**Portable earthing rod set for 10 kV overhead lines**

**Who and why**
- Line crews work on conductors that are switched off. Stored charge, induced voltage or a switching mistake can still kill them.
- They need three insulated hand rods with line clamps, flexible leads and an earth spike, to short the phases and tie them to earth.

**Use**
- Bare stranded conductors, 6 to 20 mm across, up to 9 m above ground and up to 1.2 m between neighbours.
- Each clamp goes on or off within 5 s, without tools, with at most 130 N at the hand.
- Once on, it needs at least 30 N to lift off. It bears a 120 N pull along its rod or lead.
- The spike is hammered at least 600 mm into soil, as utility rules ask.
- Rain and mud. Damaged strands must show at the daily check.
- Depots change the leads with ordinary spanners.

**Electrical**
- Fault current of 4 kA for 1 s. The set may be scrapped afterwards.
- At least 700 mm of clear insulation between hand and metal. Each rod passes 45 kV for one minute.
- Tested to IEC 61230.

**Carrying**
- No piece longer than 1.3 m with its fittings, for the van locker.
- Whole set at most 9.5 kg.

**Business**
- 5,000 sets a year.
- Factory cost at most 90 euros a set.

**Who makes it**
- We are a line-equipment maker with machining, presswork, cable and assembly shops. Regional suppliers offer castings and forgings of all kinds, plastics, rubber, composites, springs, tube, bar, heat treatment and plating.

The designer's answer:

**What a fault and a lineman ask of the set**

1. **Lead section: 25 mm² copper.** In one second the heat stays in the metal: ln((234 + T)/254) = (I/S)²/226². At 4 kA, 25 mm² reaches about 190 °C and 16 mm² over 600 °C, which would burn off its jacket. With 35 mm², 15.4 m of lead gains 1.4 kg of copper and takes the set past 9.5 kg. With 25 mm² I rate the set at 4.6 kA, where the leads reach about 260 °C.

2. **Working load: 150 N.** I size the heads for this, above the 120 N asked, along the rod or down the lead.

**Four leads meeting in the air**

3. **A star, with three phase leads of about 1.8 m and an earth lead of about 10 m.** With the outer hooks 1.2 m from the middle one, the star hangs √(1.8² − 1.2²) = 1.3 m below the line. From 9 m up, that leaves 7.7 m to the ground. A chain from hook to hook saves about 1 m of lead, but its middle hook needs several lugs. The star keeps all three heads alike, and any one can go on first.

4. **The star point is a stepped copper sleeve.** A 12 mm barrel takes three cores and a 7 mm barrel takes one, each about two thirds full before crimping. A clear TPU cover is moulded over it and on to all four jackets. Orange jackets would hide broken strands, and coloured shrink sleeves would hide the ends, where flexing breaks strands first. So the leads have clear PVC jackets and clear sleeves.

**A clamp that a pull closes**

5. **Sprung tongues in a hook.** A screw clamp with an M10 thread needs nine turns to close from 20 to 6 mm. That is too slow for 5 s, and it winds the lead round the rod. A plain hook with its rod weighs about 1 kg, so 10 N lifts it off. Two sprung tongues need only a pull.

6. **The tongues pivot at the mouth and close under the crown.** The knuckles stand about 39 mm apart, and the tongues narrow to 2.3 mm at a waist. Hinged at the crown instead, their free ends would close the mouth. A 20 mm conductor opens each tongue 9.3° on its way in, and the tips meet the crown at 9.7°. That stop protects the springs.

7. **A V seat carries the pull.** It is 25 mm wide at 100° and 5 mm thick. Tongues and springs have 6.5 mm slots to straddle it. A pull on the lead leans about 22° from the V's axis, and the conductor would climb out only beyond 40°.

8. **V springs, 20 × 0.8 mm, hardened to 48 HRC.** I estimate 26 N from each tongue on a 6 mm conductor and 56 N on 20 mm. The larger puts about 48 N on the toe, 49 mm above the fold: 48 × 49/(20 × 0.8²/6) = 1,100 MPa, against a yield of 1,400.

**Current past the hinges**

9. **Brass tongues, 20 × 2 mm.** The fork leaves 27 mm² in each. If the two share 4 kA equally, the fork warms by about 110 °C in a second.

10. **A copper shunt at each hinge.** A loose 4 mm pin is no path for kiloamperes. Thirteen foils of 20 × 0.1 mm give 26 mm², so one shunt alone matches a lead. It is brazed to the tongue and clamped under the spring's M5 screw on a milled, greased seat.

**One casting for the whole head**

11. **Hook in pressure die-cast A380.** A milled hook starts as a block of 88 × 221 × 36 mm, or 1.9 kg. Three of those, with their cutting time, would take too much of 90 euros. At 15,000 a year the die pays. It asks for draft, even walls and a cored back, with rims of 3.5 mm and a front wall of 4 mm. The leg keeps about 160 mm² and warms by less than 20 °C in a 4 kA fault. With 150 N acting 31 mm from it, it bears under 20 MPa.

12. **Tinned lugs on a milled pad.** Two M6 bolts hold each phase lug, and the tin separates copper from aluminium. The pad stands 20 mm from the rod's axis and the collar 18 mm, so the lug passes with 2 mm to spare.

**A dry tube between hand and line**

13. **Pultruded glass-epoxy tube, 30 × 3 × 1,000 mm.** A solid rod needs no seals, but weighs nearly three times as much. Two ribbed, bonded rubber plugs keep water out of each bore. Between ferrule and guard, 780 mm stay clear.

14. **Spigot, ferrule and pin.** The hook's 66 mm spigot is bonded into the tube. A 1 mm steel ferrule hoops the tube, which splits easily along its fibres, and a rolled bead holds the ferrule. If the glue fails, a 4 mm cross pin carries 150 N on 2 × 4 × 1.9 mm of tube wall, at 10 MPa.

15. **Moulded rubber grip.** Its 56 mm guard stops the hand.

**A spike that is hammered**

16. **Steel bar, 15 × 790 mm, yellow zinc.** The terminal is 650 mm above the point, and 140 mm of bar stands above it for the hammer. Seats and hole leave about 75 mm² there, which yields near 18 kN.

**How the pieces are made**

- Hook: die-cast; pad and seats milled, holes drilled.
- Tongues: progressive die, one thickness, curled knuckles.
- Springs: pierced, forked, folded, hardened, plated and baked.
- Pole: stock section, sawn; ferrule seat turned.
- Ferrule: stock tube, sawn, drilled and plated.
- Grip and plugs: compression-moulded EPDM.
- Lugs: copper tube, flattened and punched.
- Junction sleeve: turned from bar, tinned. Cover: injection-moulded over the crimped leads.
- Spike: sawn, turned, milled, drilled and plated.
- Bought: cable, shunts, screws, nuts, washers, pins and heat-shrink sleeves.

**Order of assembly**

1. Thread the shrink sleeves on the leads, crimp the lugs and star point, shrink the sleeves and mould the cover on.
2. Bond plugs, ferrule and grip to each tube.
3. Braze the shunts to the tongues. Pin the tongues to the hook, squeeze the springs in behind them and screw up.
4. Bond the spigot in, roll the bead, drill through the ferrule's holes and drive the cross pin.
5. Bolt on the lugs with contact grease.

**Check against the brief**

- Conductors of 6 to 20 mm: met at nominal sizes. At 20 mm only 0.4° of swing remains, about 0.5 mm at the tips, so castings and tongues are to be gauged with a 20 mm bar. Their tolerances have still to be added up; if they take more than 0.4°, the crown must be relieved above the tips.
- Reach of 9 m and 1.2 m: met, with about 2.3 m of earth lead over.
- On or off within 5 s: to be tested.
- Hand force up to 130 N: seating is estimated at 25 to 110 N and greased removal at 33 to 60 N. Missed when dry, where removal may take about 150 N. The tongues must be kept greased. Rain and mud undo that, so before release the springs must be softened to press 45 N instead of 56 N on 20 mm, which gives 150 × 45/56 = 120 N dry, and still 26 N on 6 mm. The rod's own 10 N and up to about 23 N of hanging lead come on top, which makes 153 N, so the tongues' waist must also be made gentler, until springs and friction take at most 95 N dry. The softer springs take thinner strip with more preload, which works closer to its yield, so both the hand force and the springs' lasting set are to be tested. Thickness, preload and waist have still to be worked out together, and the model has the 0.8 mm springs and the steeper waist.
- Lift-off of at least 30 N: estimated at 33 N at the lowest, only 3 N over. A gentler waist lowers that, so the waist and the softer springs' tolerance must be worked out together to keep 30 N; to be tested.
- Pull of 120 N: the hook's leg and the cross pin bear 150 N by calculation. The crimps are to be tested.
- Spike 600 mm deep: long enough, with 650 mm below the terminal. That it survives the hammer isn't shown: a hammer landing at 5 m/s can send about 35 kN down a 15 mm bar, against the 18 kN at the terminal's section. The spike must therefore be of quenched and tempered steel, such as 42CrMo4, where the model has S235, and hammering is to be tested.
- Rain and mud: plugs, glue, plating and grease serve this; to be tested.
- Visible strands: met, with clear jackets, clear shrink sleeves at the lugs and a clear cover at the star point.
- Leads changed with spanners: met, seven bolts.
- 4 kA for 1 s: met by calculation for leads and shunts. Contacts and current sharing are to be tested with the softer springs. The hook has no lock, so the test must also show that it stays on.
- Clear insulation of 700 mm: met, 780 mm.
- 45 kV and IEC 61230: to be tested.
- Length of 1.3 m: met, 1,160 mm.
- Mass of 9.5 kg: met, 8.2 kg.
- 90 euros: not costed; suppliers' prices and shop times must be added up before release. The die-cast hook, stamped tongues, stock tube and 25 mm² leads serve it.

design.py (build123d, millimetres) builds the pieces and their assembly, and ends with product, the parts list, where each made piece names the folder of its shop programs. Its other words: bodies: what moves as one, the first standing still; joins: how the copies of a body hold; joints: a tree, each at 0 in the pose drawn; after: joints that move first; flexible: thin and springy; stops: copies that meet at the end of a range; springs: their two ends; order: each copy with the way it comes from, and how far; show: about six seconds of the product at work; stands: false if it is held, hung or bolted down; mounted: what a wall, door or bench holds; set: formed after fitting; along: threaded on before the wire is fixed; carries: the load of its use; yearly: how many are made in a year; spec: the ratings, loads, sizes and flows of such a product; harnesses: wires and cables with their ends, holds and runs, cut to length.

FILE: design.py
"""Portable three-phase earthing set, 10 kV: three poles with double-spring hooks, 25 mm2 leads and an earth spike."""
from math import cos, degrees, pi, radians, sin, tan

from build123d import *


# Pole, grip and bore plugs
POLE_D, POLE_L, POLE_PITCH = 30, 1000, 128  # 780 of it insulate, between ferrule and guard
POLE_WALL, BORE_CHAMFER, GLUE = 3, 0.6, 0.1
POLE_BORE = POLE_D - 2 * POLE_WALL
GRIP_D, GRIP_L, GRIP_END_R = 37, 125, 11
GUARD_D, GUARD_T, GUARD_BLEND, GUARD_R = 56, 5, 6, 2
GRIP_FLOOR, GRIP_TIGHT, GRIP_LEAD, VENT_D = 5, 0.6, 1.5, 2  # stretched over the tube; the air leaves through the floor
PLUG_L, PLUG_WALL, PLUG_R, RIB_R, RIB_TIGHT, RIB_PITCH = 12, 3, 1, 1, 0.6, 4  # the ribs grip and seal in the bore

# Ferrule; depths are below the collar
FERRULE_L, CROSS_PIN_AT = 100, 12
FERRULE_WALL = 1
BEAD_AT, BEAD_W, BEAD_DEEP = 60, 6, 0.5
SEAT_D = POLE_D - 2 * (FERRULE_WALL + GLUE)

# Hook, from the middle of the collar's underside
CROWN_X, CROWN_Z, THROAT_R, BAND, FLARE, SHORT_LEG = 19, 118, 24.5, 12.5, 10, 81
CROWN_R = THROAT_R + BAND
NOSE_W, LEDGE_W, LEDGE_FALL, FLOW_R, CORNER_R = 13, 10.5, 0.5, 8, 2.5
PAD_X, PAD_TOP, PAD_RAMP, FOOT_X, FOOT_Z, GUSSET_W, GUSSET_TOP = -20, 48, 8, 4, 1, 8, 17
COLLAR_D, COLLAR_T, COLLAR_TOP = 36, 5, 9
HOOK_DEPTH, EDGE_R, BLEND_R, SMALL_R = 20, 1.5, 1, 0.6
DRAFT, CORE_DRAFT, PAD_STOCK = 2, 3, 0.6
RIM, FRONT_WALL, BRIDGE, POCKET_R, POCKET_Z = 3.5, 4, 7.5, 2, 10  # the back is cored out
SPIGOT_D, SPIGOT_L, SPIGOT_LEAD, SPIGOT_BORE, SPIGOT_DRAFT = 23.7, 66, 2, 18, 1.5  # it backs the tube under the bead
SADDLE_W, SADDLE_DEPTH, SADDLE_AT = 4, 17, 14  # the tongues' stop, above the crown's centre
VEE_AT, VEE_ANGLE, VEE_W, VEE_RIM, VEE_NECK, VEE_DEPTH = 15, 100, 25, 5, 6, 5  # seat of a 6 to 20 mm conductor
EYE_DEPTH, EYE_R = 8, 4
SCREW_AT, SCREW_HOLE = 11, 5.3  # below the crown's centre
SHUNT_SEAT, WASHER_SEAT, WASHER_SEAT_L, SEAT_R = 0.5, 1, 11, 4  # milled flat into the drafted faces of each leg
BOLT_Z, BOLT_PITCH = 14, 24
BOSS_L, BOSS_W = 13, 12
RELIEF_Z, RELIEF_W, RELIEF_H, RELIEF_L = 5.5, 13, 4, 11  # cored behind the lug

# Tongue: a forked tip, a ramp in to the waist, a land, a long sweep, a straight heel and the knuckle
TONGUE_T, TONGUE_W = 2, HOOK_DEPTH
TONGUE_TOP, TONGUE_TIP, SWEEP_R, SWEEP, TONGUE_HEEL = 16, 12.5, 140, 15, 19.5
RAMP, RAMP_L, LAND, LAND_L, WAIST_R = 10, 4.5, 9, 2, 2  # the waist closes under the conductor: a greased 6 to 20 mm lifts out at 33 to 60 N
FORK_W, FORK_L, FORK_R = 6.5, 14, 1  # tongue and spring straddle the V seat
KNUCKLE_R, KNUCKLE, NOTCH_W, NOTCH_AT, TIP_R = 2.2, 280, EYE_DEPTH + 0.6, 7, 2
HEEL_LEAN = LAND + SWEEP - FLARE / 2
TONGUE_GRIP = 9.1  # on a seated 20 mm conductor, which needs 9.3 on its way in
TONGUE_SWING = 9.7  # from the saddle to the crown

# V spring: a leg on the hook, the fold, an arm, a knee, a finger and a forked toe that slides on the tongue.
# Free, its fold stands SPRING_PRELOAD degrees more open; a tongue presses 26 N on a 6 mm conductor and 56 N on 20 mm.
# The strip bears about 1100 MPa at the stop; hardened to 48 HRC, it yields at 1400.
SPRING_T, SPRING_W, SPRING_R, SPRING_PRELOAD = 0.8, HOOK_DEPTH, 3.2, 13
SPRING_TOP, SPRING_LEG, SPRING_FORK_L = 3, 32, 16
FOLD, SPRING_ARM, KNEE, SPRING_FINGER, TOE, SPRING_TOE = 155, 2, 12.4, 45.3, 25, 2

# Shunt: a pack of copper foils takes the current past the hinge, from the tongue's heel to the milled seat under the spring's screw.
# This seat, the lug pad and the spike's seat are bolted up with contact grease.
SHUNT_T, SHUNT_W, SHUNT_R, SHUNT_LAP = 1.3, HOOK_DEPTH, 4.8, 8  # 26 mm2, so that one alone matches the lead

# Cable lugs for 25 mm2: barrel bore 7 and hole 6.4 for M6, after DIN 46235
LUG_D, LUG_WALL, LUG_HOLE, LUG_END, LUG_BARREL = 10, 1.5, 6.4, 8, 20
PALM_T, PALM_W, LUG_NECK = 2 * LUG_WALL, pi * (LUG_D - LUG_WALL) / 2 + LUG_WALL, 1.2 * LUG_D
CABLE_D, SLEEVE_WALL, SLEEVE_LAP, SLEEVE_TAIL, SLEEVE_TIGHT = 8.7, 0.7, 14, 22, 0.1

# Star point: a reducing sleeve, with a 70 mm2 barrel for the three phase cores and a lug's barrel for the earth core; each is two thirds full
STAR_D, STAR_BORE, STAR_BARREL, STAR_WEB, STAR_L, STAR_CHAMFER, DRILL_POINT = 16, 12, 22, 6, 50, 0.5, 118
CRIMPS = [(4, 15, 14, 10.2), (33, 13, 8.8, 5.9)]  # start, length, across flats and bore of each hexagon crimp
LEAD_PITCH, LEAD_FAN, CORE_D, CORE_L = 9.5, 20, 6.5, 7  # the phase leads fan out in one plane, from where their jackets end
COVER_WALL, COVER_WEB, TAIL_L, TAIL_END_D = 3, 24, 40, 11  # a tapered tail on each lead

# Earth spike
SPIKE_D, SPIKE_L, POINT_L, POINT_D, SPIKE_CHAMFER, TERMINAL_AT = 15, 790, 50, 2, 1, 140
LUG_FLAT_AT, LUG_FLAT_L, WASHER_FLAT_AT, WASHER_FLAT_L, FLAT_R = 4.5, 44, 6, 20, 3  # seats 12 and 9 wide
SPIKE_X, SPIKE_Y, EARTH_LUG_LEAN = -190, 100, 41

# Standard parts
BOLT_D, BOLT_AF, BOLT_HEAD, NUT_H, LUG_BOLT_L, SPIKE_BOLT_L, TAP_DRILL = 6, 10, 4, 5.2, 16, 25, 5
HEX_CHAMFER, TIP_CHAMFER = 0.7, 0.6
WASHER_D, WASHER_BORE, WASHER_T, LOCK_D, LOCK_BORE, LOCK_SPLIT = 12, 6.4, 1.6, 11.8, 6.1, 0.4
SCREW_D, SCREW_L, SCREW_HEAD_D, SCREW_HEAD, SCREW_RIM, SOCKET_AF, SOCKET_DEEP = 5, 20, 9.5, 2.75, 0.4, 3, 2
CONICAL_D, CONICAL_T, FLANGE_NUT_AF, FLANGE_NUT_H, FLANGE_D, FLANGE_T = 11, 1.2, 8, 5, 11.8, 1
SPRING_PIN_D, SPRING_PIN_L, SPRING_PIN_WALL, SPRING_PIN_CHAMFER, SPRING_PIN_SLOT = 4, POLE_D, 0.8, 0.75, 0.48
PIN_D, PIN_OVER, PIN_CHAMFER, GROOVE_W, RIDGE_R, RIDGE_AT = 4, 4.25, 0.4, 0.8, 0.3, 17

UP = (Align.CENTER, Align.CENTER, Align.MIN)
DOWN = (Align.CENTER, Align.CENTER, Align.MAX)

# Each leg has a frame at the crown's centre, in which its inner face is x = -THROAT_R.
LEGS = [Pos(CROWN_X, 0, CROWN_Z), Pos(CROWN_X, 0, CROWN_Z) * Rot(Y=-FLARE) * Rot(Z=180)]
JACKETS = [Pos(0, k * LEAD_PITCH, -CORE_L) * Rot(X=180 + k * LEAD_FAN) for k in (1, -1, 0)] + [Pos(Z=STAR_L)]  # at the star point; z runs along the lead
PAD_BOLTS = [Pos(PAD_X, 0, BOLT_Z + k * BOLT_PITCH) * Rot(Y=-90) for k in (0, 1)]  # z points away from the pad

# Middle lines of the strips: a length, or (radius, angle) to the left
TONGUE_START = Vector(-(SADDLE_W + TONGUE_T) / 2, TONGUE_TOP).rotate(Axis.Z, FLARE / 2)
TONGUE_PATH = [TONGUE_TIP, (WAIST_R + TONGUE_T / 2, RAMP), RAMP_L, (WAIST_R + TONGUE_T / 2, -RAMP - LAND), LAND_L,
               (SWEEP_R - TONGUE_T / 2, -SWEEP), TONGUE_HEEL, (KNUCKLE_R + TONGUE_T / 2, -KNUCKLE)]
SHUNT_START = Vector(SHUNT_T / 2 - THROAT_R - SHUNT_SEAT, -SPRING_TOP)
SPRING_START = SHUNT_START + Vector((SHUNT_T + SPRING_T) / 2, 0)
SPRING_PATH = [SPRING_LEG, (SPRING_R + SPRING_T / 2, FOLD), SPRING_ARM, (SPRING_R + SPRING_T / 2, KNEE),
               SPRING_FINGER, (SPRING_R + SPRING_T / 2, TOE), SPRING_TOE]


def strip_line(start, heading, path):
    """The lines and arcs of a bent strip, end to end."""
    ahead, edges = Vector(1, 0).rotate(Axis.Z, heading), []
    for move in path:
        with BuildLine(mode=Mode.PRIVATE):
            edge = JernArc(start, ahead, *move) if isinstance(move, tuple) else Line(start, start + ahead * move)
        start, ahead = edge @ 1, edge % 1
        edges.append(edge.edge())
    return edges


TONGUE_LINE = strip_line(TONGUE_START, FLARE / 2 - 90, TONGUE_PATH)
SPRING_LINE = strip_line(SPRING_START, -90, SPRING_PATH)
PIVOT_X, PIVOT_Z, _ = TONGUE_LINE[-1].arc_center
PIVOT = Pos(PIVOT_X, 0, PIVOT_Z)
LEDGE_Z = PIVOT_Z - KNUCKLE_R - TONGUE_T - 1

# The shunt runs down the leg, round a loop above the knuckle, and up the back of the heel.
LOOP_R = SHUNT_R + SHUNT_T / 2
LOOP_Z = PIVOT_Z + ((SHUNT_START.X + LOOP_R - PIVOT_X) * cos(radians(HEEL_LEAN)) + SHUNT_R + SHUNT_T - KNUCKLE_R) / sin(radians(HEEL_LEAN))
SHUNT_LINE = strip_line(SHUNT_START, -90, [-SPRING_TOP - LOOP_Z, (LOOP_R, 180 - HEEL_LEAN), SHUNT_LAP])

# Seats on a leg: x and z of the two ends of the cutter's path
SHUNT_CUT = [(SEAT_R - THROAT_R - SHUNT_SEAT, z) for z in (-SPRING_TOP, LOOP_Z - 2 * SHUNT_SEAT)]
WASHER_CUT = [(WASHER_SEAT - CROWN_R - SEAT_R, side * WASHER_SEAT_L / 2 - SCREW_AT) for side in (-1, 1)]


def on_short_leg(*spots):
    """Points of the short leg's frame, in the hook's outline."""
    places = [(LEGS[1] * Pos(x, 0, z)).position for x, z in spots]
    return [(place.X, place.Z) for place in places]


def drafted(sketch, depth, angle, radius):
    """A sketch drawn from the parting plane toward the front, with draft and a rounded edge."""
    with BuildPart(mode=Mode.PRIVATE) as body:
        extrude(sketch, depth, dir=(0, 0, 1))
        draft(body.faces().sort_by(Axis.Z)[1:-1], Plane.XY, angle)
        fillet(body.faces().sort_by(Axis.Z)[-1].edges(), radius)
    return Rot(X=90) * body.part


def hook_outline():
    """Crown, long leg and foot, and the flared short leg; a ledge under each knuckle keeps the conductor from catching."""
    pad, ledge = PAD_X - PAD_STOCK, CROWN_Z + LEDGE_Z
    with BuildSketch(mode=Mode.PRIVATE) as outline:
        with BuildLine():
            crown, throat = [CenterArc((CROWN_X, CROWN_Z), r, FLARE, 180 - FLARE) for r in (CROWN_R, THROAT_R)]
            FilletPolyline(crown @ 1, (CROWN_X - CROWN_R, PAD_TOP + PAD_RAMP), (pad, PAD_TOP), (pad, FOOT_Z), (FOOT_X + GUSSET_W, FOOT_Z),
                           (FOOT_X, GUSSET_TOP), (FOOT_X, ledge), (CROWN_X - THROAT_R, ledge + LEDGE_FALL), throat @ 1,
                           radius=[FLOW_R, FLOW_R, CORNER_R, CORNER_R, FLOW_R, CORNER_R, EDGE_R])
            tip = on_short_leg((-CROWN_R, -SHORT_LEG), (NOSE_W - CROWN_R, -SHORT_LEG), (LEDGE_W - THROAT_R, LEDGE_Z), (-THROAT_R, LEDGE_Z + LEDGE_FALL))
            FilletPolyline(crown @ 0, *tip, throat @ 0, radius=[FLOW_R, BAND / 2, CORNER_R, EDGE_R])
        make_face()
    return outline.sketch


def hook_pockets():
    """Pockets in the back keep the walls even; bridges stay at the screws, and bosses at the bolts."""
    slot, middle, top = BAND - 2 * RIM, THROAT_R + BAND / 2, -SCREW_AT - BRIDGE / 2
    past = degrees((SCREW_AT - BRIDGE / 2 - slot / 2) / middle)
    with BuildSketch(mode=Mode.PRIVATE) as pockets:
        with Locations((PAD_X + FRONT_WALL, POCKET_Z)):
            Rectangle(FOOT_X - PAD_X - FRONT_WALL - RIM, CROWN_Z + LEDGE_Z - RIM - POCKET_Z, align=Align.MIN)
        with Locations(*[(PAD_X, bolt.position.Z) for bolt in PAD_BOLTS]):
            Rectangle(2 * BOSS_L, BOSS_W, mode=Mode.SUBTRACT)
        with Locations((CROWN_X - middle, CROWN_Z + top)):
            Rectangle(slot, top - PIVOT_Z + RIM, align=(Align.CENTER, Align.MAX))
        Polygon(*on_short_leg((RIM - CROWN_R, top), (-THROAT_R - RIM, top), (-THROAT_R - RIM, LEDGE_Z - RIM + LEDGE_FALL),
                              (LEDGE_W - THROAT_R - 1.5 * RIM, LEDGE_Z - RIM), (-THROAT_R - RIM, RIM - SHORT_LEG), (RIM - CROWN_R, RIM - SHORT_LEG)), align=None)
        fillet(pockets.vertices(), POCKET_R)
        with BuildLine():
            near, far = [CenterArc((CROWN_X, CROWN_Z), r, FLARE - past, 180 - FLARE + 2 * past) for r in (THROAT_R + RIM, CROWN_R - RIM)]
            TangentArc(near @ 0, far @ 0, tangent=-(near % 0))
            TangentArc(near @ 1, far @ 1, tangent=near % 1)
        make_face()
    return pockets.sketch


def hook_casting():
    with BuildPart() as hook:
        add(drafted(hook_outline(), HOOK_DEPTH / 2, DRAFT, EDGE_R))
        # The saddle stops both tongues.
        with BuildSketch(mode=Mode.PRIVATE) as saddle:
            with Locations(Location((CROWN_X, CROWN_Z), FLARE / 2) * Pos(0, SADDLE_AT)):
                RectangleRounded(SADDLE_W, THROAT_R + RIM - SADDLE_AT, BLEND_R, align=(Align.CENTER, Align.MIN))
        add(drafted(saddle.sketch, SADDLE_DEPTH / 2, DRAFT, SMALL_R))
        fillet(hook.edges(Select.NEW).filter_by_position(Axis.Y, -SADDLE_DEPTH, -BLEND_R), BLEND_R)
        # The V seat centres the conductor, whichever way the lead pulls; it is wider than the tongues can open.
        with BuildSketch(mode=Mode.PRIVATE) as vee:
            low = VEE_AT - VEE_W / 2 / tan(radians(VEE_ANGLE / 2))
            flank = [(VEE_W / 2, low), (VEE_W / 2, low + VEE_RIM), (VEE_NECK / 2, THROAT_R + RIM / 2)]
            with Locations(Location((CROWN_X, CROWN_Z), FLARE / 2)):
                Polygon((0, VEE_AT), *flank, *[(-x, z) for x, z in reversed(flank)], align=None)
            fillet(vee.vertices(), EDGE_R)
        add(drafted(vee.sketch, VEE_DEPTH / 2, DRAFT, SMALL_R))
        fillet(hook.edges(Select.NEW).filter_by_position(Axis.Z, CROWN_Z + SADDLE_AT + BLEND_R, CROWN_Z + CROWN_R), SMALL_R)
        mirror(about=Plane.XZ)
        # An eye on each leg carries a tongue's pin.
        for leg in LEGS:
            with BuildSketch(Plane(leg * Rot(X=90))) as eye:
                with Locations((PIVOT_X, PIVOT_Z)):
                    Circle(EYE_R)
                    Rectangle(2 * EYE_R, 2 * EYE_R, align=(Align.MAX, Align.CENTER))
                with Locations((PIVOT_X + EYE_R / 2, PIVOT_Z)):
                    Rectangle(2 * EYE_R, 2 * EYE_R, align=(Align.MAX, Align.MAX))
            extrude(eye.sketch, EYE_DEPTH / 2, both=True)
            fillet(hook.edges(Select.NEW), SMALL_R)
        # Collar and spigot; the spigot is bonded into the tube's 24 mm bore.
        with BuildSketch(Plane.XZ) as collar:
            with BuildLine():
                lift = (COLLAR_D - SPIGOT_D) / 2 * tan(radians(DRAFT))
                rim = FilletPolyline((SPIGOT_D / 2, SPIGOT_LEAD - SPIGOT_L), (SPIGOT_D / 2, 0), (COLLAR_D / 2, lift), (COLLAR_D / 2, COLLAR_T),
                                     (FOOT_X, COLLAR_TOP), radius=[SMALL_R, EDGE_R, EDGE_R])
                Polyline(rim @ 1, (0, COLLAR_TOP), (0, -SPIGOT_L), ((SPIGOT_D - SPIGOT_LEAD) / 2, -SPIGOT_L), rim @ 0)
            make_face()
        revolve(collar.sketch, Axis.Z)
        fillet(hook.edges(Select.NEW), BLEND_R)
        add([spigot_core(), relief_core()], mode=Mode.SUBTRACT)
        with Locations((0, HOOK_DEPTH / 2, 0)):
            for pocket in hook_pockets().faces():
                add(drafted(pocket, HOOK_DEPTH - FRONT_WALL, CORE_DRAFT, BLEND_R), mode=Mode.SUBTRACT)
    return hook.part


def spigot_core():
    with BuildPart() as core:
        with BuildSketch(Plane.XY.offset(-SPIGOT_L)):
            Circle(SPIGOT_BORE / 2)
        extrude(amount=SPIGOT_L + POCKET_Z - RIM, taper=SPIGOT_DRAFT)
        fillet(core.edges().sort_by(Axis.Z)[-1], CORNER_R)
    return core.part


def relief_core():
    with BuildPart(mode=Mode.PRIVATE) as core:
        with BuildSketch():
            SlotOverall(RELIEF_W, RELIEF_H)
        extrude(amount=RELIEF_L, taper=CORE_DRAFT)
        fillet(core.faces().sort_by(Axis.Z)[-1].edges(), BLEND_R)
    return Pos(PAD_X - PAD_STOCK, 0, RELIEF_Z) * Rot(Y=90) * Rot(Z=90) * core.part


def make_hook():
    with BuildPart() as hook:
        add(hook_casting())
        split(bisect_by=Plane.YZ.offset(PAD_X))  # the milled pad takes a two-hole lug M6
        with Locations(*PAD_BOLTS):
            Cylinder(BOLT_D / 2, BOSS_L + 2, align=DOWN, mode=Mode.SUBTRACT)
        with BuildSketch(*[Plane(leg * Rot(X=90)) for leg in LEGS]):
            for (x, z0), (_, z1) in (SHUNT_CUT, WASHER_CUT):
                with Locations((x, (z0 + z1) / 2)):
                    SlotCenterToCenter(abs(z1 - z0), 2 * SEAT_R, rotation=90)
        extrude(amount=HOOK_DEPTH, both=True, mode=Mode.SUBTRACT)
        with Locations(*[leg * Pos(-THROAT_R - BAND / 2, 0, -SCREW_AT) * Rot(Y=90) for leg in LEGS]):
            Cylinder(SCREW_HOLE / 2, BAND + 2, mode=Mode.SUBTRACT)
        with Locations(*[leg * PIVOT * Rot(X=90) for leg in LEGS]):
            Cylinder(PIN_D / 2, HOOK_DEPTH, mode=Mode.SUBTRACT)
        cross_hole(-CROSS_PIN_AT)
    return hook.part


def cross_hole(z):
    """The ferrule's holes guide the drill through tube and spigot, once the three are bonded."""
    add(Solid.make_cylinder(SPRING_PIN_D / 2, 2 * POLE_D, Plane((0, -POLE_D, z), z_dir=(0, 1, 0))), mode=Mode.SUBTRACT)


def fork(end, outward, length):
    """The slot in a strip's end."""
    with BuildPart(mode=Mode.PRIVATE) as slot:
        with BuildSketch(Plane((end.X, 0, end.Y), (0, 1, 0), (outward.Y, 0, -outward.X))):
            RectangleRounded(FORK_W, 2 * length, FORK_R)
        extrude(amount=2 * TONGUE_T, both=True)
    return slot.part


def make_tongue():
    with BuildPart() as tongue:
        with BuildSketch(Plane.XZ):
            trace(TONGUE_LINE, TONGUE_T)
        extrude(amount=TONGUE_W / 2, both=True)
        tip = tongue.edges().filter_by(lambda edge: abs(edge.length - TONGUE_T) < 0.01).sort_by(Axis.Z)[-2:]
        fillet(tip, TIP_R)
        add(fork(TONGUE_START, TONGUE_LINE[0] % 0, FORK_L), mode=Mode.SUBTRACT)
        with Locations(PIVOT * Rot(Y=HEEL_LEAN) * Pos(Z=NOTCH_AT)):  # the notch straddles the hook's eye
            Box(3 * NOTCH_AT, NOTCH_W, 3 * NOTCH_AT, align=DOWN, mode=Mode.SUBTRACT)
    return tongue.part


def screwed_strip(line, thickness, width):
    with BuildPart(mode=Mode.PRIVATE) as strip:
        with BuildSketch(Plane.XZ):
            trace(line, thickness)
        extrude(amount=width / 2, both=True)
        with Locations(Pos((line[0] @ 0).X, 0, -SCREW_AT) * Rot(Y=90)):
            Cylinder(SCREW_HOLE / 2, 2 * thickness, mode=Mode.SUBTRACT)
    return strip.part


def make_spring():
    with BuildPart() as spring:
        add(screwed_strip(SPRING_LINE, SPRING_T, SPRING_W))
        finger, toe = SPRING_LINE[-3:-1]
        add(fork(finger @ 1, finger % 1, SPRING_FORK_L - SPRING_TOE - toe.length), mode=Mode.SUBTRACT)
    return spring.part


def make_shunt():
    return screwed_strip(SHUNT_LINE, SHUNT_T, SHUNT_W)


def beaded(r, top):
    """A line at radius r down the ferrule's length, with the rolled bead."""
    z = top - BEAD_AT
    with BuildLine(mode=Mode.PRIVATE) as wall:
        bead = ThreePointArc((r, z + BEAD_W / 2), (r - BEAD_DEEP, z), (r, z - BEAD_W / 2))
        Line((r, top), bead @ 0)
        Line(bead @ 1, (r, top - FERRULE_L))
    return wall.line


def make_ferrule():
    outside, inside = POLE_D / 2, POLE_D / 2 - FERRULE_WALL
    with BuildPart() as ferrule:
        with BuildSketch(Plane.XZ):
            with BuildLine():
                for r, z in ((outside, 0), (inside, -FERRULE_L)):
                    add(beaded(r, 0))
                    Line((inside, z), (outside, z))
            make_face()
        revolve(axis=Axis.Z)
        cross_hole(-CROSS_PIN_AT)
    return ferrule.part


def make_pole():
    with BuildPart() as pole:
        with BuildSketch(Plane.XZ):
            with BuildLine():
                add(beaded(SEAT_D / 2, POLE_L))
                Polyline((SEAT_D / 2, POLE_L - FERRULE_L), (POLE_D / 2, POLE_L - FERRULE_L), (POLE_D / 2, 0),
                         (POLE_BORE / 2, 0), (POLE_BORE / 2, POLE_L - BORE_CHAMFER), (POLE_BORE / 2 + BORE_CHAMFER, POLE_L), (SEAT_D / 2, POLE_L))
            make_face()
        revolve(axis=Axis.Z)
        cross_hole(POLE_L - CROSS_PIN_AT)
    return pole.part


def make_grip():
    bore, under = (POLE_D - GRIP_TIGHT) / 2, GRIP_L - GUARD_T
    with BuildPart() as grip:
        with BuildSketch(Plane.XZ):
            with BuildLine():
                wall = FilletPolyline((VENT_D / 2, 0), (GRIP_D / 2, 0), (GRIP_D / 2, under), (GUARD_D / 2, under), (GUARD_D / 2, GRIP_L), (bore, GRIP_L),
                                      (bore, GRIP_FLOOR), radius=[GRIP_END_R, GUARD_BLEND, GUARD_R, GUARD_R, GRIP_LEAD])
                Polyline(wall @ 1, (VENT_D / 2, GRIP_FLOOR), wall @ 0)
            make_face()
        revolve(axis=Axis.Z)
    return grip.part


def make_plug():
    with BuildPart() as plug:
        Cylinder((POLE_BORE - GLUE) / 2, PLUG_L, align=UP)
        fillet(plug.edges().sort_by(Axis.Z)[-1], PLUG_R)
        with Locations(*[(0, 0, (PLUG_L + side * RIB_PITCH) / 2) for side in (-1, 1)]):
            Torus(POLE_BORE / 2 + RIB_TIGHT - RIB_R, RIB_R)
        Cylinder(POLE_BORE / 2 - PLUG_WALL, PLUG_L - PLUG_WALL, align=UP, mode=Mode.SUBTRACT)
    return plug.part


def tube_lug(holes):
    """The palm lies on z = 0 with the hole next to the barrel at the origin; the lead leaves along -x."""
    # The barrel is drawn round, as before crimping
    flat, barrel = [Plane((x, 0, high / 2), (0, 1, 0), (1, 0, 0)) for x, high in ((-LUG_END, PALM_T), (-LUG_END - LUG_NECK, LUG_D))]
    with BuildPart() as lug:
        with BuildSketch(flat) as palm:
            SlotOverall(PALM_W, PALM_T)
        with BuildSketch(barrel) as tube:
            Circle(LUG_D / 2)
        loft()
        extrude(palm.sketch, 2 * LUG_END + (holes - 1) * BOLT_PITCH)
        extrude(tube.sketch, -LUG_BARREL)
        with BuildSketch(barrel) as bore:
            Circle(LUG_D / 2 - LUG_WALL)
        with BuildSketch(flat):
            SlotOverall(PALM_W - PALM_T, 0.1)
        loft(mode=Mode.SUBTRACT)
        extrude(bore.sketch, -LUG_BARREL, mode=Mode.SUBTRACT)
        with Locations(*[(k * BOLT_PITCH, 0) for k in range(holes)]):
            Hole(LUG_HOLE / 2)
    return lug.part


def make_phase_lug():
    return tube_lug(2)


def make_earth_lug():
    return tube_lug(1)


def make_sleeve():
    """Heat-shrink tube as shrunk; the barrel's mouth is at z = 0."""
    barrel = (LUG_D - SLEEVE_TIGHT) / 2
    inside = [(barrel, -SLEEVE_LAP), (barrel, 0), (CABLE_D / 2, 2 * LUG_WALL), (CABLE_D / 2, SLEEVE_TAIL)]
    with BuildPart() as sleeve:
        with BuildSketch(Plane.XZ):
            Polygon(*[(r + SLEEVE_WALL, z) for r, z in inside], *reversed(inside), align=None)
        revolve(axis=Axis.Z)
    return sleeve.part


def junction_blank():
    """The phase barrel's mouth is at z = 0."""
    wide, narrow = STAR_BORE / 2, LUG_D / 2 - LUG_WALL
    floor, shoulder = STAR_BARREL + (wide - narrow) / tan(radians(DRILL_POINT / 2)), STAR_BARREL + STAR_WEB
    with BuildPart(mode=Mode.PRIVATE) as blank:
        with BuildSketch(Plane.XZ):
            Polygon((wide + STAR_CHAMFER, 0), (STAR_D / 2, 0), (STAR_D / 2, shoulder), (LUG_D / 2, shoulder + (STAR_D - LUG_D) / 2), (LUG_D / 2, STAR_L),
                    (narrow + STAR_CHAMFER, STAR_L), (narrow, STAR_L - STAR_CHAMFER), (narrow, floor), (wide, STAR_BARREL), (wide, STAR_CHAMFER), align=None)
        revolve(axis=Axis.Z)
    return blank.part


def make_junction_sleeve():
    with BuildPart() as sleeve:
        add(junction_blank())
        for start, length, flats, bore in CRIMPS:
            with Locations((0, 0, start)):
                Cylinder(STAR_D, length, align=UP, mode=Mode.SUBTRACT)
            with BuildSketch(Plane.XY.offset(start)):
                RegularPolygon(flats / 2, 6, major_radius=False, rotation=30)
                Circle(bore / 2, mode=Mode.SUBTRACT)
            extrude(amount=length)
    return sleeve.part


def junction_insert(lead_length):
    """The crimped sleeve with its cores and leads, as it lies in the cover's mould."""
    with BuildPart(mode=Mode.PRIVATE) as insert:
        add(make_junction_sleeve())
        Cylinder(STAR_BORE / 2 + STAR_CHAMFER, STAR_BARREL + STAR_WEB, align=UP)
        Cylinder(CABLE_D / 2, STAR_L, align=UP)
        with BuildSketch(Plane.XY.offset(-CORE_L - 2)):
            SlotCenterToCenter(2 * LEAD_PITCH, CORE_D, rotation=90)
        with BuildSketch():
            Circle(STAR_BORE / 2 + STAR_CHAMFER)
        loft()
        with Locations(*JACKETS):
            Cylinder(CABLE_D / 2, lead_length, align=UP)
    return insert.part


def junction_lump():
    """The cover's outside: a fan that holds the three phase leads, a barrel round the sleeve, and four tails."""
    barrel, root = STAR_D / 2 + COVER_WALL, CABLE_D / 2 + COVER_WALL
    with BuildPart(mode=Mode.PRIVATE) as lump:
        with BuildSketch(Plane.XY.offset(-COVER_WEB)):
            SlotCenterToCenter(2 * LEAD_PITCH + 2 * (COVER_WEB - CORE_L) * tan(radians(LEAD_FAN)), 2 * root, rotation=90)
        with BuildSketch(Plane.XY.offset(STAR_WEB)):
            Circle(barrel)
        loft()
        with BuildSketch(Plane.XZ):
            Polygon((0, STAR_WEB), (barrel, STAR_WEB), (barrel, STAR_BARREL + STAR_WEB), (LUG_D / 2 + COVER_WALL, STAR_L - LUG_BARREL / 2),
                    (TAIL_END_D / 2, STAR_L + TAIL_L), (0, STAR_L + TAIL_L), align=None)
        revolve(axis=Axis.Z)
        with Locations(*JACKETS[:3]):
            Cone(root, TAIL_END_D / 2, TAIL_L, align=UP)
    return lump.part


def make_junction_cover():
    """Moulded over the crimped sleeve and on to all four jackets, which it seals and holds."""
    with BuildPart() as cover:
        add(junction_lump())
        add(junction_insert(TAIL_L + 1), mode=Mode.SUBTRACT)
    return cover.part


def make_spike():
    with BuildPart() as spike:
        with BuildSketch(Plane.XZ):
            Polygon((0, 0), (POINT_D / 2, 0), (SPIKE_D / 2, POINT_L), (SPIKE_D / 2, SPIKE_L - SPIKE_CHAMFER),
                    (SPIKE_D / 2 - SPIKE_CHAMFER, SPIKE_L), (0, SPIKE_L), align=None)
        revolve(axis=Axis.Z)
        with BuildSketch(Plane.YZ):  # seats of the lug M6 and of the bolt's washer
            for side, at, length in ((1, LUG_FLAT_AT, LUG_FLAT_L), (-1, WASHER_FLAT_AT, WASHER_FLAT_L)):
                with Locations((side * (at + SPIKE_D / 2), SPIKE_L - TERMINAL_AT)):
                    RectangleRounded(SPIKE_D, length, FLAT_R)
        extrude(amount=SPIKE_D, both=True, mode=Mode.SUBTRACT)
        with Locations(Pos(Z=SPIKE_L - TERMINAL_AT) * Rot(X=90)):
            Cylinder(LUG_HOLE / 2, SPIKE_D, mode=Mode.SUBTRACT)
    return spike.part


def hexagon(height, flats=BOLT_AF):
    corner = flats / 2 / cos(radians(30))
    with BuildPart() as part:
        Cylinder(corner, height, align=UP)
        chamfer(part.edges().filter_by(GeomType.CIRCLE), HEX_CHAMFER)
        with BuildSketch():
            RegularPolygon(flats / 2, 6, major_radius=False)
        extrude(amount=height, mode=Mode.INTERSECT)
    return part.part


def make_bolt(length):
    with BuildPart() as bolt:
        Cylinder(BOLT_D / 2, length, align=DOWN)
        chamfer(bolt.edges().sort_by(Axis.Z)[0], TIP_CHAMFER)
        add(hexagon(BOLT_HEAD))
    return bolt.part


def make_nut():
    with BuildPart() as nut:
        add(hexagon(NUT_H))
        Hole(BOLT_D / 2)
    return nut.part


def make_washer():
    with BuildPart() as washer:
        Cylinder(WASHER_D / 2, WASHER_T, align=UP)
        Hole(WASHER_BORE / 2)
    return washer.part


def make_spring_washer():
    with BuildPart() as washer:
        Cylinder(LOCK_D / 2, WASHER_T, align=UP)
        Hole(LOCK_BORE / 2)
        with Locations(Location((LOCK_D / 2, 0, WASHER_T / 2), (30, 0, 0))):
            Box(LOCK_D / 2, LOCK_SPLIT, 4 * WASHER_T, mode=Mode.SUBTRACT)
    return washer.part


def make_screw():
    with BuildPart() as screw:
        with BuildSketch(Plane.XZ):
            with BuildLine():
                dome = TangentArc((0, SCREW_HEAD), (SCREW_HEAD_D / 2, SCREW_RIM), tangent=(1, 0))
                Polyline(dome @ 1, (SCREW_HEAD_D / 2, 0), (SCREW_D / 2, 0), (SCREW_D / 2, -SCREW_L), (0, -SCREW_L), dome @ 0)
            make_face()
        revolve(axis=Axis.Z)
        chamfer(screw.edges().sort_by(Axis.Z)[0], TIP_CHAMFER)
        with BuildSketch(Plane.XY.offset(SCREW_HEAD)):
            RegularPolygon(SOCKET_AF / 2, 6, major_radius=False)
        extrude(amount=-SOCKET_DEEP, mode=Mode.SUBTRACT)
    return screw.part


def make_conical_washer():
    """Pressed flat by its screw."""
    with BuildPart() as washer:
        Cylinder(CONICAL_D / 2, CONICAL_T, align=UP)
        Hole(SCREW_HOLE / 2)
    return washer.part


def make_flange_nut():
    with BuildPart() as nut:
        add(hexagon(FLANGE_NUT_H, FLANGE_NUT_AF))
        Cylinder(FLANGE_D / 2, FLANGE_T, align=UP)
        Hole(SCREW_D / 2)
    return nut.part


def make_spring_pin():
    """Driven in wet with the spigot's adhesive, which seals its bore."""
    with BuildPart() as pin:
        with Locations((0, 0, -SPRING_PIN_L / 2)):
            Cylinder(SPRING_PIN_D / 2, SPRING_PIN_L)
            chamfer(pin.edges().filter_by(GeomType.CIRCLE), SPRING_PIN_CHAMFER, 0.5 * SPRING_PIN_WALL)
            Cylinder(SPRING_PIN_D / 2 - SPRING_PIN_WALL, SPRING_PIN_L, mode=Mode.SUBTRACT)
        with Locations((0, -SPRING_PIN_D / 2, -SPRING_PIN_L / 2)):
            Box(SPRING_PIN_SLOT, SPRING_PIN_D, SPRING_PIN_L, mode=Mode.SUBTRACT)
    return pin.part


def make_pivot_pin():
    """The grooved middle third bites in the hook's eye; the knuckles turn on the plain ends."""
    with BuildPart() as pin:
        Cylinder(PIN_D / 2, TONGUE_W)
        chamfer(pin.edges().filter_by(GeomType.CIRCLE), PIN_CHAMFER)
        for side in (-RIDGE_AT, RIDGE_AT):
            with PolarLocations(PIN_OVER / 2 - RIDGE_R, 3, side):
                Cylinder(RIDGE_R, TONGUE_W / 3)
        with PolarLocations(PIN_D / 2, 3):
            Box(GROOVE_W, GROOVE_W, TONGUE_W / 3, rotation=(0, 0, 45), mode=Mode.SUBTRACT)
    return pin.part


# Places
FEET = [Pos(k * POLE_PITCH) for k in (-1, 0, 1)]
HEADS = [foot * Pos(Z=GRIP_FLOOR + POLE_L) for foot in FEET]
JAWS = [head * leg for head in HEADS for leg in LEGS]
SCREW_SEATS = [jaw * Pos(WASHER_SEAT - CROWN_R, 0, -SCREW_AT) * Rot(Y=-90) for jaw in JAWS]
SPIKE = Pos(SPIKE_X, SPIKE_Y)
TERMINAL = SPIKE * Pos(Z=SPIKE_L - TERMINAL_AT)
SPIKE_FRONT = TERMINAL * Rot(X=90) * Pos(Z=WASHER_FLAT_AT)
LUGS = [head * PAD_BOLTS[0] for head in HEADS] + [TERMINAL * Rot(X=-90) * Pos(Z=LUG_FLAT_AT) * Rot(Z=-90 - EARTH_LUG_LEAN)]
MOUTHS = [lug * Pos(-LUG_END - LUG_NECK - LUG_BARREL, 0, LUG_D / 2) * Rot(Y=-90) for lug in LUGS]
PALMS = [head * bolt * Pos(Z=PALM_T) for head in HEADS for bolt in PAD_BOLTS] + [LUGS[3] * Pos(Z=PALM_T)]
JUNCTION = Pos(15, 228, STAR_D / 2 + COVER_WALL) * Rot(Y=-90)
STAR = [JUNCTION * jacket for jacket in JACKETS]

PHASE_WAYS = [
    [(-138, 22, 902), (-104, 32, 868), (-74, 40, 815), (-43, 45, 700), (-14, 50, 575), (22, 55, 470), (63, 60, 395), (100, 75, 295), (104, 90, 215),
     (83, 110, 115), (41, 122, 67), (-16, 130, 60), (-55, 134, 95), (-39, 140, 143), (0, 150, 172), (60, 175, 182), (130, 238, 170), (200, 290, 110),
     (232, 315, 48), (212, 298, 14), (160, 240, 10)],
    [(-17, 20, 900), (12, 32, 815), (45, 40, 700), (82, 45, 570), (113, 48, 480), (154, 50, 385), (182, 55, 295), (186, 62, 215), (162, 78, 117),
     (113, 90, 58), (48, 100, 22), (-9, 104, 26), (-49, 108, 61), (-62, 112, 117), (-43, 120, 166), (0, 132, 200), (60, 142, 196), (120, 170, 165),
     (185, 205, 125), (205, 208, 70), (165, 208, 22)],
    [(110, 20, 905), (123, 30, 810), (129, 32, 650), (135, 32, 490), (156, 34, 400), (178, 38, 345), (193, 42, 265), (188, 48, 195), (160, 60, 117),
     (115, 72, 59), (48, 84, 17), (-9, 90, 20), (-57, 96, 60), (-85, 112, 110), (-76, 125, 165), (-40, 135, 202), (30, 134, 216), (105, 138, 190),
     (160, 165, 135), (180, 205, 85), (155, 218, 35)]]
EARTH_WAY = [(-114, 110, 565), (-85, 106, 520), (-66, 102, 437), (-64, 100, 345), (-62, 98, 280), (-77, 96, 215), (-114, 96, 158), (-160, 98, 116),
             (-182, 120, 86), (-163, 138, 58), (-118, 138, 42), (-50, 136, 18), (50, 128, 6), (125, 112, 5), (185, 104, 7), (228, 106, 28),
             (247, 112, 68), (230, 120, 116), (170, 128, 178), (100, 140, 215)]
COIL = Pos(32, 170, 124) * Rot(Y=9)
COIL_A, COIL_B, COIL_TURNS, BUNDLE_R = 183, 97, 9, 18
LEAD_STRAIGHT, STAR_STRAIGHT, LEAD_STEP = 35, 50, 15


def coil_point(angle):
    """The earth lead runs clockwise from the star point, and moves round the bundle by one place a turn."""
    turn, twist = radians(angle), radians(angle) * (1 + 1 / (COIL_TURNS + 1))
    out = BUNDLE_R * sin(twist)
    return (COIL * Pos(-(COIL_A + out) * sin(turn), BUNDLE_R * cos(twist), -(COIL_B + out) * cos(turn))).position


def lead_line(mouth, spots, star):
    """A smooth line that leaves the lug and enters the star point straight."""
    first, last = Plane(mouth * Pos(Z=LEAD_STRAIGHT)), Plane(star * Pos(Z=STAR_STRAIGHT))
    return Edge.make_spline([first.origin, *map(Vector, spots), last.origin], [first.z_dir, -last.z_dir], scale=False)


COILED = [coil_point(angle) for angle in range(360 * COIL_TURNS + 160, 59, -20)]
LEADS = [lead_line(*lead) for lead in zip(MOUTHS, PHASE_WAYS + [EARTH_WAY + COILED], STAR)]


def point(place, x=0, y=0, z=0):
    return [round(v, 2) for v in (place * Pos(x, y, z)).position]


def way(place, x=0, y=0, z=1):
    return [round(v, 4) for v in (Location((0, 0, 0), place.orientation) * Pos(x, y, z)).position]


def along(line):
    steps = round(line.length / LEAD_STEP)
    return [point(Pos(spot)) for spot in line.positions([k / steps for k in range(steps + 1)])]


def put(copy, side, travel):
    return {"put": [copy], "from": side, "travel": travel}


def jaw_steps(k):
    """Tongue and shunt are brazed together on the bench; the spring is squeezed in behind them, and its screw goes in from outside."""
    jaw = JAWS[k - 1]
    outside, inside = way(jaw, -1, 0, 0), way(jaw, 1, 0, 0)
    return [{"group": f"jaw {k}", "steps": [put(f"Tongue-{k}", inside, 10), put(f"Shunt-{k}", [0, -1, 0], 25)]},
            {"put": [f"@jaw {k}"], "turn": {"at": point(jaw * PIVOT), "axis": way(jaw, 0, -1, 0), "angle": TONGUE_GRIP},
             "path": [way(jaw, 10, 0, -1), way(jaw, 0, 0, -15), [0, -25, 0]]},
            put(f"Pivot pin-{k}", [0, -1, 0], 25), put(f"Spring-{k}", [0, -1, 0], 25),
            put(f"Conical washer-{k}", outside, 10), put(f"Spring screw-{k}", outside, 25), {"put": [f"Spring nut-{k}"], "path": [way(jaw, 6, 0, 0), [0, -25, 0]]}]


def pole_steps(n):
    head = [put(f"Hook-{n}", [0, 0, 1], 10), *jaw_steps(2 * n - 1), *jaw_steps(2 * n)]
    pole = [put(f"Pole-{n}", [0, 0, 1], 10), put(f"Bore plug-{n}", [0, 0, -1], 20), put(f"Bore plug-{n + 3}", [0, 0, 1], 90),
            put(f"Ferrule-{n}", [0, 0, 1], 110), put(f"Grip-{n}", [0, 0, -1], 130),
            {"group": f"head {n}", "steps": head}, put(f"@head {n}", [0, 0, 1], 75), put(f"Cross pin-{n}", [0, -1, 0], 35)]
    return [{"group": f"pole {n}", "steps": pole}, {"put": [f"@pole {n}"], "path": [[5, 0, 0], [0, -60, 0]]},
            *[put(f"{piece}-{k}", [-1, 0, 0], 20) for k in (2 * n - 1, 2 * n) for piece in ("Washer", "Spring washer", "Lug bolt")]]


def lead_steps():
    """The sleeves are threaded on the leads, lugs and star point crimped, the sleeves shrunk and the cover moulded on."""
    return [*[put(copy, [0, 0, 1], 10) for copy in [*LUG_NAMES, "Junction sleeve-1"]],
            *[put(f"Shrink sleeve-{n}", way(mouth), 20) for n, mouth in enumerate(MOUTHS, 1)], {"put": ["Junction cover-1"], "in_place": "poured"}]


POLES, TONGUES = (1, 2, 3), range(1, 7)
LUG_NAMES = [f"Phase lug-{n}" for n in POLES] + ["Earth lug-1"]
HELD = [f"Hook-{n}" for n in POLES] + ["Spike-1"]
NETS = ["L1", "L2", "L3", "PE"]

if __name__ == "__main__":
    pole, grip, plug, ferrule, hook = make_pole(), make_grip(), make_plug(), make_ferrule(), make_hook()
    tongue, spring, pin, lug, sleeve = make_tongue(), make_spring(), make_pivot_pin(), make_phase_lug(), make_sleeve()
    shunt, screw, conical_washer, flange_nut, cross_pin = make_shunt(), make_screw(), make_conical_washer(), make_flange_nut(), make_spring_pin()
    washer, spring_washer, bolt = make_washer(), make_spring_washer(), make_bolt(LUG_BOLT_L)
    assembly = Compound(children=[
        *[foot * Pos(Z=GRIP_FLOOR) * pole for foot in FEET],  # Pole
        *[foot * grip for foot in FEET],  # Grip
        *[foot * Pos(Z=GRIP_FLOOR) * plug for foot in FEET],  # Bore plug
        *[head * Pos(Z=-SPIGOT_L - 1) * Rot(X=180) * plug for head in HEADS],  # Bore plug
        *[head * ferrule for head in HEADS],  # Ferrule
        *[head * hook for head in HEADS],  # Hook
        *[head * Pos(0, -POLE_D / 2, -CROSS_PIN_AT) * Rot(X=90) * cross_pin for head in HEADS],  # Cross pin
        *[jaw * tongue for jaw in JAWS],  # Tongue
        *[jaw * spring for jaw in JAWS],  # Spring
        *[jaw * shunt for jaw in JAWS],  # Shunt
        *[seat * conical_washer for seat in SCREW_SEATS],  # Conical washer
        *[seat * Pos(Z=CONICAL_T) * screw for seat in SCREW_SEATS],  # Spring screw
        *[jaw * Pos(SPRING_START.X + SPRING_T / 2, 0, -SCREW_AT) * Rot(Y=90) * flange_nut for jaw in JAWS],  # Spring nut
        *[jaw * PIVOT * Rot(X=90) * pin for jaw in JAWS],  # Pivot pin
        *[place * lug for place in LUGS[:3]],  # Phase lug
        LUGS[3] * make_earth_lug(),  # Earth lug-1
        *[mouth * sleeve for mouth in MOUTHS],  # Shrink sleeve
        *[place * washer for place in PALMS + [SPIKE_FRONT]],  # Washer
        *[palm * Pos(Z=WASHER_T) * spring_washer for palm in PALMS],  # Spring washer
        *[palm * Pos(Z=2 * WASHER_T) * bolt for palm in PALMS[:6]],  # Lug bolt
        SPIKE * make_spike(),  # Spike-1
        SPIKE_FRONT * Pos(Z=WASHER_T) * make_bolt(SPIKE_BOLT_L),  # Spike bolt-1
        PALMS[6] * Pos(Z=2 * WASHER_T) * make_nut(),  # Nut-1
        JUNCTION * make_junction_sleeve(),  # Junction sleeve-1
        JUNCTION * make_junction_cover(),  # Junction cover-1
    ])

product = {
    "name": "Portable three-phase earthing set, 10 kV",
    "yearly": 5000,
    "pieces": {
        "Pole": {"folder": "pole", "material": "pultruded GRP", "finish": "#eec200 plastic"},
        "Grip": {"folder": "grip", "material": "rubber EPDM", "finish": "black rubber"},
        "Bore plug": {"folder": "bore_plug", "material": "rubber EPDM", "finish": "black rubber"},
        "Ferrule": {"folder": "ferrule", "material": "mild steel S235", "finish": "#dcb520 zinc", "set": True},
        "Hook": {"folder": "hook", "material": "aluminium A380", "finish": "aluminium"},
        "Tongue": {"folder": "tongue", "material": "brass C260", "finish": "brass"},
        "Spring": {"folder": "spring", "material": "spring steel", "finish": "yellow zinc", "flexible": True},
        "Phase lug": {"folder": "phase_lug", "material": "copper ETP", "finish": "tin"},
        "Earth lug": {"folder": "earth_lug", "material": "copper ETP", "finish": "copper"},
        "Spike": {"folder": "spike", "material": "mild steel S235", "finish": "#a9ab4c zinc"},
        "Junction sleeve": {"folder": "junction_sleeve", "material": "copper ETP", "finish": "tin", "set": True},
        "Junction cover": {"folder": "junction_cover", "material": "TPU", "finish": "clear"},
        "Cross pin": {"bought": "slotted spring pin ISO 8752 4 x 30, heavy duty, 11.24 kN", "material": "spring steel", "finish": "zinc steel", "grams": 1.77},
        "Spring screw": {"bought": f"ISO7380 M{SCREW_D}x{SCREW_L}", "finish": "zinc steel"},
        "Conical washer": {"bought": "conical spring washer M5, DIN 6796, 5.3 x 11 x 1.2", "material": "spring steel", "finish": "zinc steel", "grams": 0.7},
        "Spring nut": {"bought": "flange nut M5, smooth, class 8, zinc plated, DIN 6923", "material": "steel, class 8", "finish": "zinc steel", "grams": 2.1,
                       "threads": [{"male": False, "d": SCREW_D, "pitch": 0.8, "from": [0, 0, 0], "to": [0, 0, FLANGE_NUT_H]}]},
        "Shunt": {"bought": "flexible shunt 26 mm2, 13 copper foils 20 x 0.1, ends press-welded, bolt end tinned", "material": "copper ETP", "finish": "copper", "grams": 15.5},
        "Pivot pin": {"bought": "grooved pin DIN 1475 4 x 20, middle third grooved", "material": "stainless steel 303", "finish": "stainless steel", "grams": 2},
        "Lug bolt": {"bought": f"ISO4017 M6x{LUG_BOLT_L}", "finish": "yellow zinc"},
        "Spike bolt": {"bought": f"ISO4017 M6x{SPIKE_BOLT_L}", "finish": "yellow zinc"},
        "Nut": {"bought": "ISO4032 M6", "finish": "yellow zinc"},
        "Washer": {"bought": "ISO7089 M6", "finish": "yellow zinc"},
        "Spring washer": {"bought": "spring lock washer M6, DIN 127 B, 6.1 x 11.8 x 1.6", "material": "zinc steel", "finish": "yellow zinc", "grams": 0.9},
        "Shrink sleeve": {"bought": "clear heat-shrink sleeve 12/6 x 36, lined with clear adhesive", "material": "LDPE", "finish": "clear", "grams": 1},
    },
    "bodies": {"frame": [], **{f"tongue {k}": [f"Tongue-{k}", f"Shunt-{k}"] for k in TONGUES}},
    "joins": [join for n in POLES for join in (
        [f"Grip-{n}", f"Pole-{n}", "glue"], [f"Bore plug-{n}", f"Pole-{n}", "glue"], [f"Bore plug-{n + 3}", f"Pole-{n}", "glue"],
        [f"Ferrule-{n}", f"Pole-{n}", "glue"], [f"Hook-{n}", f"Pole-{n}", "glue"], [f"Cross pin-{n}", f"Hook-{n}", "press"])]
    + [[f"Pivot pin-{k}", f"Hook-{(k + 1) // 2}", "press"] for k in TONGUES]
    + [[f"Shrink sleeve-{n}", lug, "press"] for n, lug in enumerate(LUG_NAMES, 1)]  # shrunk on over hot-melt
    + [[f"Shunt-{k}", f"Tongue-{k}", "solder"] for k in TONGUES]  # silver-brazed over the whole lap
    + [["Junction cover-1", "Junction sleeve-1", "overmould"]],
    "joints": [{"name": f"tongue {k}", "type": "hinge", "on": "frame", "moves": f"tongue {k}", "at": point(jaw * PIVOT),
                "axis": way(jaw, 0, -1, 0), "range": [0, TONGUE_SWING]} for k, jaw in zip(TONGUES, JAWS)],
    "stops": [{"joint": f"tongue {k}", "at": at, "between": [f"Tongue-{k}", f"Hook-{(k + 1) // 2}"]} for k in TONGUES for at in (0, TONGUE_SWING)],
    "springs": [{"copy": f"{piece}-{k}", "from": ["frame", point(jaw * Rot(X=90), *root)], "to": [f"tongue {k}", point(jaw * Rot(X=90), *tip)]}
                for piece, root, tip in (("Spring", SPRING_START, SPRING_LINE[-2] @ 0.5), ("Shunt", SHUNT_START, SHUNT_LINE[-1] @ 1))
                for k, jaw in zip(TONGUES, JAWS)],
    "harnesses": [{
        "name": f"Lead {net}", "after": "Junction sleeve-1",
        "ends": {"lug": {"on": on, "drawn": lug, "by": "crimp", "at": point(mouth), "out": way(mouth)},
                 "star": {"on": "Junction sleeve-1", "by": "splice", "along": way(star), "at": point(star), "out": way(star)}},
        "runs": [{"via": ["lug", round(lead.length + LEAD_STRAIGHT + STAR_STRAIGHT, -1), *along(lead), "star"], "dressed": True}],
        "wires": [[net, "lug.1", "star.1", "25 mm2 clear flex", 70]],
    } for net, on, lug, mouth, star, lead in zip(NETS, HELD, LUG_NAMES, MOUTHS, STAR, LEADS)],
    "order": lead_steps() + [step for n in POLES for step in pole_steps(n)] + [
        put("Spike-1", [0, -1, 0], 20), put("Washer-8", [0, -1, 0], 10), put("Spike bolt-1", [0, -1, 0], 35),
        put("Washer-7", [0, 1, 0], 20), put("Spring washer-7", [0, 1, 0], 20), put("Nut-1", [0, 1, 0], 20)],
    "show": [{"move": {f"tongue {k}": angle for k in (2 * n - 1, 2 * n)}, "seconds": 1}
             for angle, poles in ((TONGUE_GRIP, POLES), (0, POLES[::-1])) for n in poles],
    "carries": [{"on": [f"Grip-{n}"], "newtons": 150} for n in POLES],
    "spec": {"volts": 10000, "amps": 70, "hz": 50, "ka": 4.6, "grams": 8200, "size": [None, None, 1160],  # ka for 1 s; grams with 4 kg of leads
             "mates": [[lug, "lug M6"] for lug in LUG_NAMES] + [[f"Hook-{n}", "bare conductor 6 to 20"] for n in POLES],
             "loads": [{"on": on, "newtons": 150, "way": [0, 0, -1]} for on in ("Grip-1", "Phase lug-1")]},  # a pull on the pole, and on its lead
    "stands": False,
    "mounted": HELD,  # in use the hooks hang on the line and the spike stands in the soil
}
